**Kick-off: bellows vacuum suction cup for bag picking**

Our customer builds robot packing cells for a large snack manufacturer, which reopens its prices every year. Its delta robots pick filled pillow bags off a conveyor. The bags lie at uneven heights, slope at the shoulders, and have creased film that leaks. We need a passive bellows vacuum suction cup for these robots, 20,000 a year, at a factory cost of no more than €6 complete. Running cost will come up in every price round, so a worn cup should scrap as little as possible.

What it must do:

- Lift 0.7 kg slowly from a level face at 0.4 bar of vacuum, with a theoretical pull of at least 3.5 times the weight.
- Carry 0.14 kg per cup at 4 g in any direction, with the bag shifting no more than 3 mm sideways.
- Seal on level bags whose height varies by 8 mm, and on 15° slopes whose height varies by 3 mm, without correction by the robot.
- Keep an air passage of at least 110 mm² from bag to port while the cup settles.
- Touch bag seams at up to 120 °C straight from the sealer. The contact material must be available in a food-contact grade.

What it must fit:

- The robot's port has a parallel M18 x 1 thread, 9 mm deep, in a flat seat 27 mm across. The port itself does not seal.
- The cup may hang no more than 42 mm below that seat and be no more than 35 mm across, because other cups hang beside it.
- It may weigh no more than 25 g, since every gram rides on the robot's arm.

A line operator must be able to renew the worn part at the robot in two minutes, with a simple hand tool, leaving the connection to the port undisturbed.

Valve, filter and vacuum source belong to the robot. Processes and suppliers are open.

**Design reasoning**

I start with the pull. 0.7 kg weighs 6.9 N, and 3.5 times that is 24 N. At 0.4 bar (0.04 MPa) this needs 601 mm², a circle of 27.7 mm. The seal line on film wanders inward, so I take a 30 mm lip. It encloses 707 mm² and pulls 28 N. The 35 mm room leaves little for anything larger.

The fast pick gives the same axial load: 0.14 kg x (1 + 4) x 9.81 = 6.9 N. What it adds is a side pull of 0.14 x 4 x 9.81 = 5.5 N, and soft folds are poor at resisting that.

**How many folds**

I allow 3 mm of stroke for the lip to settle on a level bag, so 8 mm of height error needs 11 mm. On a 15° slope the lip's low side must first come down by 15 x tan 15° = 4 mm, and I add 1.5 mm to settle. That is 5.5 mm at the middle of the cup. Add 3 mm of height error, and another 4 mm because the high side is pushed in further, and the folds need 12.5 mm.

With a fold pitch of 5.7 mm and 2 mm taken up by each shut fold, a fold gives 3.7 mm. Shut, the solid top, four folds and the lip stack to about 2.5 + 8 + 1.5 = 12 mm, so four folds and a lip flank, 26 mm tall, give 14 mm. Three folds would give 10.3 mm, which is too little. Five would make the cup hang 42.9 mm below the seat, over the limit. So it has four and a half stages. I rate its tilt at 20°, which by the same sum needs a landing of 7 mm.

**Keeping the folds round**

Vacuum tries to flatten the open folds into an oval before they shut. Bending stiffness goes with the cube of the wall, so 0.8 mm would have only half the stiffness of 1 mm. I take 1 mm flanks in 60 Shore A. Each crest carries a band 2 mm high. Inside each root, where an even wall would come to an edge, a rib 2 mm high fills it out to a bore of 18.6 mm. The rib is no higher than the shut fold, so it costs no stroke. Inside bends have a 0.5 mm radius against tearing. The lip flank thins to 0.4 mm at its edge so that it can follow creases.

The rubber is silicone, because nitrile is near its limit at 100 °C and the seams reach 120 °C. 20,000 a year is 80 a working day. One cavity on a five-minute cycle makes 96 in eight hours, and a second shift can make the spares. A simple compression mould is therefore enough, and the cost aim speaks against a dearer liquid-silicone injection tool. Two side splits form the outside, a top plate the top band and the neck, and a one-piece core the inside. The ribs must stretch from 18.6 mm over core bulges of 26.8 mm, which is 44%, so the compound needs good hot tear strength. The split lines stop 0.8 mm above the bottom of the lip and leave the sealing edge clean.

**Holding rubber to metal**

Moulding the bellows onto its fitting would be the simplest joint, but each worn lip would then scrap the machined metal. A collar snapped over a bead can be changed, but only its own stretch keeps it from rolling off under 28 N. I clamp it instead. The neck, 20.8 mm across, sits in a 21 mm recess in the adapter and has an inward flange 1.8 mm thick. A hollow screw, the sleeve, goes in through the lip and squeezes the flange against the recess floor. The recess wall keeps the flange from rolling outward.

The squeeze must not depend on the operator's hand. The sleeve's plain nose therefore stops on the floor of its socket, leaving 1.4 mm for the flange: 0.4 mm of squeeze, or 22%. The nose is 2.2 mm long and the socket's thread ends 1.5 mm short of the floor, so the nose seats before the thread binds. The sleeve's M16 x 1 thread clears the 16.2 mm flange hole, and its 18.2 mm head clears the ribs, so nothing stretches on the way in.

The sleeve also deals with the side pull. When shut, the 2.5 mm crown and four 2 mm ribs stack to 10.5 mm below the adapter, so I run the sleeve down 10.5 mm as a guide 16.8 mm across, tapered over its last 1.5 mm. The ribs bear on it instead of sliding off each other. At full stroke a flat load is 12 mm below the adapter, 1.5 mm clear of the tip. Two crossed slots in the tip take a blade, and pass some air if film is sucked onto it.

**The metal and the seal at the port**

Adapter and sleeve together hold about 5 cm³ of metal. In brass that is 42 g, far over the limit; in aluminium 6061-T6 it is 13.5 g. Moulded acetal would be lighter, but it would creep under the standing preload, with only 1.6 mm of wall at the thread relief. Aluminium also cuts faster than stainless steel, which the €6 needs. Both pieces are turned from bar in two chuckings, then milled, tumbled and clear anodised, which keeps the sleeve's thread from galling. The adapter's shoulder and outer thread are cut in one chucking, so the seal face is square to the thread. Its recess and socket floor share the other, because their distance sets the squeeze.

The air bore is 13.2 mm in the adapter and 13 mm in the sleeve. The body is 25.5 mm across, inside the 27 mm seat, with flats for a 23 mm spanner. These leave 1 mm of wall beside the recess and 0.5 mm at its chamfered mouth, where 22 mm flats would leave nothing.

A parallel thread does not seal. Between the 18 mm thread and the flats there is 2.5 mm of shoulder, too little for an O-ring groove with walls. I buy a sealing washer, nitrile on a steel core, 22.8 mm across. The usual M18 washer, about 26 mm across, would overhang the flats, so this size must be agreed with a supplier. Its 1.6 mm rim is squeezed by 25% before the 1.2 mm core bears, so again torque does not set the seal. A thin rubber lip snaps behind the thread and keeps the washer captive.

**Assembly and renewal**

Hold the adapter by its flats, recess up. Drop in the neck, pass the sleeve through the lip on a piloted blade, and tighten it to 1.5 N m. That presses the nose down with about 1.5 / (0.2 x 0.016) = 470 N, or 22 MPa over the 21.5 mm² where it bears on the socket's floor. Then push the washer over the thread. At the robot, the sleeve comes out downward through the lip and the bellows drops off; the adapter and its seal stay put. Both threads loosen in the same direction, so the adapter must be tightened into the port well above 1.5 N m. There are no cables or hoses on the cup.

**Check against the brief**

- Theoretical pull: met, 4.1 times the weight.
- Lift: to be tested, because the folds must stay round. I estimate they hold to about 12 N with the lip free to slide, and 10 N in a soft batch, against 6.9 N. The rated load needs the full 0.4 bar to shut the folds, so there is no reserve there. Leaking film may take that away: either the flanks must fold more easily and still stay round, or the customer must confirm 0.4 bar inside the cup.
- 4 g pick: to be tested. I estimate 1.9 mm of side shift against 3 mm. The bag's centre hangs below the lip and also tips it, which this estimate leaves out; it must be added for the customer's deepest bag before release.
- Height and slope: to be tested. On paper 11 mm level against 8 mm, and 4.5 mm at 15° against 3 mm.
- Air passage while settling: met on a flat load, 133 mm² at the sleeve against 110 mm², until the load is within 2.3 mm of the tip. Once fully shut, the gap under the tip and the slots leave about 76 mm². With film on the tip, only the slots' 15 mm² remains. Both are too little if settling lasts until then, which I have yet to ask the customer. If it does, the guide must be shorter and its slots larger.
- Heat and food contact: to be tested, with a certificate for the compound.
- Port: met; the stub enters 6.8 mm of the 9 mm.
- Room: met in height, 37.2 mm below the seat against 42 mm. The width is 30.6 mm at rest; shut folds bulge and shift sideways, so the width in use is to be tested. The 1.9 mm shift takes a crest's 15 mm radius to 16.9 mm of the 17.5 mm allowed; if the bulge works out above 0.6 mm, the bands must be trimmed.
- Mass: met by estimate, 18 to 20 g against 25 g.
- Renewal in two minutes: to be tested.
- €6: not costed; prices for turning, moulding, washer and assembly have to be gathered and summed. Aluminium bar and the simple mould serve it; the washer's special size works against it. A bellows that is replaced alone serves the running cost.

Flex life and the neck's pull-out force also need bench tests.

design.py (build123d, millimetres) builds the pieces and their assembly, and ends with product, the parts list, where each made piece names the folder of its shop programs. Its other words: bodies: what moves as one, the first standing still; joins: how the copies of a body hold; joints: a tree, each at 0 in the pose drawn; holds_by: the pair that keeps a setting, or hand, or load; order: each copy with the way it comes from, and how far; show: about six seconds of the product at work; stands: false if it is held, hung or bolted down; mounted: what a wall, door or bench holds; flexes: a piece that bends as the hinge; part_of: the larger machine; carries: the load of its use; yearly: how many are made in a year; spec: the ratings, loads, sizes and flows of such a product; turn: leaves its place by turning; tools: tool points with their payload.

FILE: design.py
"""Bellows suction cup, 4.5 stages, 30 mm lip, on a large-bore M18 x 1 adapter."""
import math

from build123d import *


# Bellows, as moulded, so its flange is drawn into the sleeve that squeezes it; its lip lies on z = 0
BELLOWS_H = 26  # below the adapter
LIP_D = 30
LIP_EDGE = 0.4
LIP_LAND = 0.25  # flat under the edge
FOLDS = 4
FOLD_PITCH = 5.7
LOWEST_CREST = 5.8
CREST_D = 30
TOP_CREST_D = 30.6
BAND_H = 2
BAND_W = 0.9
BAND_R = 0.6
BAND_BLEND = 0.6
FLANK_ANGLE = 33
WALL = 1
FOLD_R = 0.5  # inside every bend
RIB_BORE = 18.6  # a rib inside each root; ribs and bands keep the open folds round under vacuum
RIB_H = 2  # no higher than a shut fold, so it costs no stroke
RIB_R = 0.9
RIB_BLEND = 1
CROWN_T = 2.5  # the solid top of the highest fold, on which the others stack
NECK_D = 20.8  # slips into the adapter's recess
NECK_BORE = 18.4
NECK_H = 3
FLANGE_T = 1.8  # the neck's inward flange, which seals on the recess's floor
FLANGE_HOLE = 16.2  # the sleeve's thread passes without stretching it
FLANGE_R = 0.3
SEAM_W = 0.2  # the line that the mould's splits leave down each side
SEAM_H = 0.05
SEAM_ANGLE = 20  # from the near flat

# Adapter; the underside of its body lies on z = 0
BODY_D = 25.5
BODY_H = 10
BODY_CHAMFER = 0.4
FLATS = 23  # for a 23 mm spanner
THREAD_D = 18  # ISO 261 M18 x 1, class 6g
THREAD_PITCH = 1
THREAD_CHAMFER = 0.7
STUB_H = 8
RELIEF_D = 16.4  # DIN 76 diameter for a pitch of 1
RELIEF_W = 1.1
RELIEF_R = 0.4
BORE_D = 13.2
BORE_CHAMFER = 0.3
RECESS_D = 21  # its wall keeps the clamped flange from rolling out
RECESS_CHAMFER = 0.5
SOCKET_THREAD_D = 16  # ISO 261 M16 x 1, class 6H/6h, for the sleeve
SOCKET_FLOOR = 9  # the sleeve stops here, so the flange's squeeze does not depend on torque
SOCKET_RUN_OUT = 1.5

# Sleeve: a hollow screw that clamps the bellows' flange and guides the shut folds; z as in the adapter
SLEEVE_BORE = 13
NOSE_D = 14.6  # pilots the thread in; the relief under the head has the same size
NOSE_H = 2.2  # longer than the socket's run-out, so the nose seats before the thread binds
NOSE_CHAMFER = 0.2
SQUEEZE = 0.4  # of the flange, 22%
HEAD_D = 18.2  # passes the ribs and enters the neck without stretching them
HEAD_H = 3.1
HEAD_R = 0.3
HEAD_TAPER = 1
GUIDE_D = 16.8  # the ribs of the shut folds bear on it when the load pulls sideways
GUIDE_L = 10.5  # below the adapter; it ends short of the lip at full stroke
GUIDE_LEAD = 1.5
GUIDE_ANGLE = 30
GUIDE_R = 0.4  # on the edges that the ribs pass
SLOTS = 2  # crossed; they take a blade or a coin, and pass the air when film lies on the tip
SLOT_W = 2.5
SLOT_DEPTH = 1.5

# Gasket: a bought sealing washer, nitrile on a steel core; its middle plane is z = 0.
# It is drawn as shipped: screwing the adapter into the tool squeezes the rim by 25%, and then the core bears.
GASKET_D = 22.8
GASKET_BORE = 18.2  # of the core
GASKET_T = 1.2
RIM_H = 1.6
RIM_W = 0.7
RIM_R = 0.2
KEEPER_BORE = 16.6  # a thin rubber lip that snaps behind the thread and centres the washer
KEEPER_T = 0.4

# Use
STROKE = 14  # until the folds lie on each other, which takes about 0.25 bar of vacuum unloaded and the full 0.4 with the rated load
TILT = 20  # the lip closes on such a slope when it is landed 7 mm deep
LANDING = 3  # stroke taken up as the lip settles on a level bag
SHOWN_STROKE = 8
VACUUM_BAR = 0.4
GRAVITY = 9.81
PAYLOAD_KG = 0.7  # lifted slowly from a level face: a quarter of vacuum x lip area; half of it on an upright face
PICK_G = 4  # a delta picker's acceleration, in any direction
PICK_KG = PAYLOAD_KG / (1 + PICK_G)  # 0.14 kg, the rating of one cup on such a picker: weight and inertia together make the same pull
SIDE_NEWTONS = PICK_KG * PICK_G * GRAVITY  # across the axis, with the folds shut on the guide

# Sizes that follow
SLOPE = math.tan(math.radians(FLANK_ANGLE))
CRESTS = [LOWEST_CREST + k * FOLD_PITCH for k in range(FOLDS)]
ROOTS = [z - FOLD_PITCH / 2 for z in CRESTS]
FLANK_OUT = CREST_D / 2 - BAND_W
ROOT_OUT = FLANK_OUT - (FOLD_PITCH - BAND_H) / 2 / SLOPE
ROOT_IN = ROOT_OUT - WALL / math.sin(math.radians(FLANK_ANGLE))
CREST_IN = ROOT_IN + FOLD_PITCH / 2 / SLOPE
RIB_FOOT = ROOT_IN + RIB_H / 2 / SLOPE
CROWN_UNDER = BELLOWS_H - CROWN_T
NECK_FOOT = CRESTS[-1] + BAND_H / 2 + (FLANK_OUT - NECK_D / 2) * SLOPE
NECK_TOP = BELLOWS_H + NECK_H
FLANGE_UNDER = NECK_TOP - FLANGE_T
STUB_TOP = BODY_H + STUB_H
THREAD_FOOT = BODY_H + RELIEF_W + (THREAD_D - RELIEF_D) / 2
SOCKET_CORE_D = SOCKET_THREAD_D - THREAD_PITCH
SOCKET_THREAD_END = SOCKET_FLOOR - SOCKET_RUN_OUT
HEAD_TOP = NECK_H - FLANGE_T + SQUEEZE
SLEEVE_RAMP = (SOCKET_THREAD_D - NOSE_D) / 2
SLEEVE_THREAD_FOOT = HEAD_TOP + RELIEF_W + SLEEVE_RAMP
SLEEVE_THREAD_TOP = SOCKET_FLOOR - NOSE_H - SLEEVE_RAMP
GUIDE_TIP_D = GUIDE_D - 2 * GUIDE_LEAD * math.tan(math.radians(GUIDE_ANGLE))
GASKET_Z = BELLOWS_H + BODY_H + RIM_H / 2


def corners(sketch, points):
    """The sketch's vertices at these (radius, height) points."""
    return [v for v in sketch.vertices() if any(math.dist((v.X, v.Y), p) < 1e-4 for p in points)]


def make_bellows():
    outside, inside, band_edges, band_feet, rib_edges, rib_feet = [], [], [], [], [], []
    for root, crest in zip(ROOTS, CRESTS):
        radius = (TOP_CREST_D if crest == CRESTS[-1] else CREST_D) / 2
        low, high = crest - BAND_H / 2, crest + BAND_H / 2
        under, over = root - RIB_H / 2, root + RIB_H / 2
        outside += [(ROOT_OUT, root), (FLANK_OUT, low), (radius, low), (radius, high), (FLANK_OUT, high)]
        inside += [(RIB_FOOT, under), (RIB_BORE / 2, under), (RIB_BORE / 2, over), (RIB_FOOT, over), (CREST_IN, crest)]
        band_edges += [(radius, low), (radius, high)]
        band_feet += [(FLANK_OUT, low), (FLANK_OUT, high)]
        rib_edges += [(RIB_BORE / 2, under), (RIB_BORE / 2, over)]
        rib_feet += [(RIB_FOOT, under), (RIB_FOOT, over)]
    lip = [(LIP_D / 2 - LIP_LAND, 0), (LIP_D / 2, 0), (LIP_D / 2, LIP_EDGE)]
    neck = [(NECK_D / 2, NECK_FOOT), (NECK_D / 2, NECK_TOP)]
    flange = [(FLANGE_HOLE / 2, NECK_TOP), (FLANGE_HOLE / 2, FLANGE_UNDER), (NECK_BORE / 2, FLANGE_UNDER)]
    crown = [(NECK_BORE / 2, CROWN_UNDER), (CREST_IN - (CROWN_UNDER - CRESTS[-1]) / SLOPE, CROWN_UNDER)]
    seam_back = [(r - WALL / 2, z) for r, z in outside[:-2]]
    with BuildPart() as bellows:
        with BuildSketch(Plane.XZ) as wall:
            Polygon(*lip, *outside, *neck, *flange, *crown, *reversed(inside), align=None)
            # Ring hinges at the roots and crests
            fillet(corners(wall, [(ROOT_OUT, z) for z in ROOTS] + [(CREST_IN, z) for z in CRESTS]), FOLD_R)
            # Bands
            fillet(corners(wall, band_edges), BAND_R)
            fillet(corners(wall, band_feet), BAND_BLEND)
            # Ribs
            fillet(corners(wall, rib_edges), RIB_R)
            fillet(corners(wall, rib_feet), RIB_BLEND)
            # Neck
            fillet(corners(wall, neck + crown), FOLD_R)
            fillet(corners(wall, flange), FLANGE_R)
        revolve(axis=Axis.Z)
        # Seams, from above the lip's edge to the top band
        with BuildSketch(Plane.YZ):
            add(wall.sketch_local)
            offset(amount=SEAM_H)
            Polygon((LIP_D / 2 - WALL, 2 * LIP_EDGE), (LIP_D, 2 * LIP_EDGE), (LIP_D, CRESTS[-1] - BAND_H / 2), *reversed(seam_back),
                    align=None, mode=Mode.INTERSECT)
            mirror(about=Plane.YZ)
        extrude(amount=SEAM_W / 2, both=True)
    return bellows.part


def make_adapter():
    body = [(BODY_D / 2, 0), (BODY_D / 2, BODY_H)]
    relief = [(RELIEF_D / 2, BODY_H), (RELIEF_D / 2, BODY_H + RELIEF_W)]
    stub = [(THREAD_D / 2, THREAD_FOOT), (THREAD_D / 2, STUB_TOP)]
    bore = [(BORE_D / 2, STUB_TOP), (BORE_D / 2, SOCKET_FLOOR)]
    socket = [(SOCKET_CORE_D / 2, SOCKET_FLOOR), (SOCKET_CORE_D / 2, SOCKET_THREAD_END),
              (SOCKET_THREAD_D / 2, SOCKET_THREAD_END), (SOCKET_THREAD_D / 2, NECK_H)]
    recess = [(RECESS_D / 2, NECK_H), (RECESS_D / 2, 0)]
    with BuildPart() as adapter:
        with BuildSketch(Plane.XZ) as section:
            Polygon(*body, *relief, *stub, *bore, *socket, *recess, align=None)
            fillet(corners(section, relief + socket[:1] + recess[:1]), RELIEF_R)
            chamfer(corners(section, body), BODY_CHAMFER)
            chamfer(corners(section, stub[1:]), THREAD_CHAMFER)
            chamfer(corners(section, bore[:1]), BORE_CHAMFER)
            chamfer(corners(section, recess[1:]), RECESS_CHAMFER)
        revolve(axis=Axis.Z)
        # Spanner flats
        with BuildSketch():
            with GridLocations(0, FLATS + BODY_D, 1, 2):
                Rectangle(BODY_D, BODY_D)
        extrude(amount=BODY_H, mode=Mode.SUBTRACT)
    return adapter.part


def make_sleeve():
    guide = [(GUIDE_TIP_D / 2, -GUIDE_L), (GUIDE_D / 2, GUIDE_LEAD - GUIDE_L), (GUIDE_D / 2, HEAD_TOP - HEAD_H - HEAD_TAPER)]
    head = [(HEAD_D / 2, HEAD_TOP - HEAD_H), (HEAD_D / 2, HEAD_TOP)]
    relief = [(NOSE_D / 2, HEAD_TOP), (NOSE_D / 2, HEAD_TOP + RELIEF_W)]
    thread = [(SOCKET_THREAD_D / 2, SLEEVE_THREAD_FOOT), (SOCKET_THREAD_D / 2, SLEEVE_THREAD_TOP)]
    nose = [(NOSE_D / 2, SOCKET_FLOOR - NOSE_H), (NOSE_D / 2, SOCKET_FLOOR)]
    bore = [(SLEEVE_BORE / 2, SOCKET_FLOOR), (SLEEVE_BORE / 2, -GUIDE_L)]
    with BuildPart() as sleeve:
        with BuildSketch(Plane.XZ) as section:
            Polygon(*guide, *head, *relief, *thread, *nose, *bore, align=None)
            fillet(corners(section, guide + head[:1]), GUIDE_R)
            fillet(corners(section, head[1:]), HEAD_R)
            fillet(corners(section, relief + nose[:1]), RELIEF_R)
            chamfer(corners(section, nose[1:]), NOSE_CHAMFER)
            chamfer(corners(section, bore[1:]), BORE_CHAMFER)
        revolve(axis=Axis.Z)
        # Slots
        with BuildSketch(Plane.XY.offset(-GUIDE_L)):
            with PolarLocations(0, SLOTS, angular_range=180):
                Rectangle(HEAD_D, SLOT_W)
        extrude(amount=SLOT_DEPTH, mode=Mode.SUBTRACT)
    return sleeve.part


def make_gasket():
    rim = [(GASKET_D / 2, RIM_H / 2), (GASKET_D / 2 - RIM_W, RIM_H / 2)]
    face = [(GASKET_D / 2 - RIM_W - RIM_R, GASKET_T / 2), (GASKET_BORE / 2, GASKET_T / 2)]
    keeper = [(GASKET_BORE / 2, KEEPER_T / 2), (KEEPER_BORE / 2, KEEPER_T / 2)]
    upper = rim + face + keeper
    with BuildPart() as gasket:
        with BuildSketch(Plane.XZ) as section:
            Polygon(*upper, *[(r, -z) for r, z in reversed(upper)], align=None)
            fillet(corners(section, rim + [(r, -z) for r, z in rim]), RIM_R)
        revolve(axis=Axis.Z)
    return gasket.part


if __name__ == "__main__":
    assembly = Compound(children=[
        Location((0, 0, BELLOWS_H)) * make_adapter(),  # Adapter-1
        Location((0, 0, BELLOWS_H)) * make_sleeve(),  # Sleeve-1
        Location((0, 0, GASKET_Z)) * make_gasket(),  # Gasket-1
        Location((0, 0, 0), (0, 0, SEAM_ANGLE)) * make_bellows(),  # Bellows-1
    ])

# The cup is passive: no drives, cables or boards. Vacuum from the tool's port shuts the folds, and the rubber springs back.
# The valve and the vacuum switch belong to the robot.
product = {
    "name": "Bellows suction cup, 4.5 stages, 30 mm, M18 x 1",
    "yearly": 20000,
    "part_of": "pick-and-place robot",
    "stands": False,
    "mounted": ["Adapter-1"],  # screwed into the tool's port by its flats until the gasket's core bears
    "pieces": {
        "Adapter": {"folder": "adapter", "material": "aluminium 6061-T6", "finish": "aluminium",
                    "threads": [{"male": True, "d": THREAD_D, "pitch": THREAD_PITCH, "from": [0, 0, STUB_TOP], "to": [0, 0, THREAD_FOOT]},
                                {"male": False, "d": SOCKET_THREAD_D, "pitch": THREAD_PITCH, "from": [0, 0, NECK_H], "to": [0, 0, SOCKET_THREAD_END]}]},
        "Sleeve": {"folder": "sleeve", "material": "aluminium 6061-T6", "finish": "aluminium",
                   "threads": [{"male": True, "d": SOCKET_THREAD_D, "pitch": THREAD_PITCH, "from": [0, 0, SLEEVE_THREAD_TOP], "to": [0, 0, SLEEVE_THREAD_FOOT]}]},
        "Gasket": {"bought": f"captive sealing washer M{THREAD_D}, {GASKET_BORE} x {GASKET_D} x {GASKET_T}, nitrile on a steel core",
                   "material": "rubber NBR", "finish": "black rubber", "grams": 0.9},
        "Bellows": {"folder": "bellows", "material": "silicone", "finish": "translucent white"},  # 60 Shore A
    },
    "bodies": {"fitting": ["Adapter-1", "Sleeve-1", "Gasket-1"], "lip": ["Bellows-1"]},
    "joins": [["Gasket-1", "Adapter-1", "snap"]],
    "joints": [{"name": "folds", "type": "turn-slide", "on": "fitting", "moves": "lip", "at": [0, 0, ROOTS[-1]],
                "axis": [0, 0, 1], "about": [0, 1, 0], "range": {"slide": [0, STROKE], "turn": [-TILT, TILT]},
                "flexes": "Bellows-1", "holds_by": "load"}],
    "tools": [{"on": "Bellows-1", "at": [0, 0, 0], "payload_kg": PAYLOAD_KG}],
    "carries": [{"on": ["Bellows-1"], "newtons": PAYLOAD_KG * GRAVITY}],
    "order": [
        {"put": ["Adapter-1"]},  # held by its flats, recess up
        {"put": ["Bellows-1"], "from": [0, 0, -1], "travel": NECK_H + 4},  # the neck drops into the recess
        {"put": ["Sleeve-1"], "from": [0, 0, -1], "travel": BELLOWS_H + SOCKET_FLOOR + 4},  # on a piloted blade through the lip, to 1.5 N m; a worn bellows comes off the same way
        {"put": ["Gasket-1"], "from": [0, 0, 1], "travel": STUB_H + 4},
    ],
    "show": [
        {"move": {"folds.slide": LANDING, "folds.turn": TILT}, "seconds": 1},  # the lip lands on one shoulder of a bag
        {"move": {"folds.slide": SHOWN_STROKE, "folds.turn": 0}, "seconds": 1},  # vacuum draws the folds up and lifts it
        {"move": {"folds.slide": 0}, "seconds": 1},  # vented: the bag drops
        {"move": {"folds.slide": LANDING, "folds.turn": -TILT}, "seconds": 1},  # the next bag slopes the other way
        {"move": {"folds.slide": SHOWN_STROKE, "folds.turn": 0}, "seconds": 1},
        {"move": {"folds.slide": 0}, "seconds": 1},
    ],
    "spec": {
        "size": [TOP_CREST_D, TOP_CREST_D, BELLOWS_H + STUB_TOP],
        "grams": 18,
        "mates": [["Adapter-1", f"M{THREAD_D}x{THREAD_PITCH}"]],
        "loads": [{"on": "Sleeve-1", "newtons": SIDE_NEWTONS, "way": [1, 0, 0], "at": [-GUIDE_D / 2, 0, BELLOWS_H - GUIDE_L + GUIDE_LEAD]}],
        "flows": [{"of": "air", "bar": -VACUUM_BAR, "in": [0, 0, 1], "out": [0, 0, BELLOWS_H + STUB_TOP - 1], "bore": SLEEVE_BORE}],
    },
}
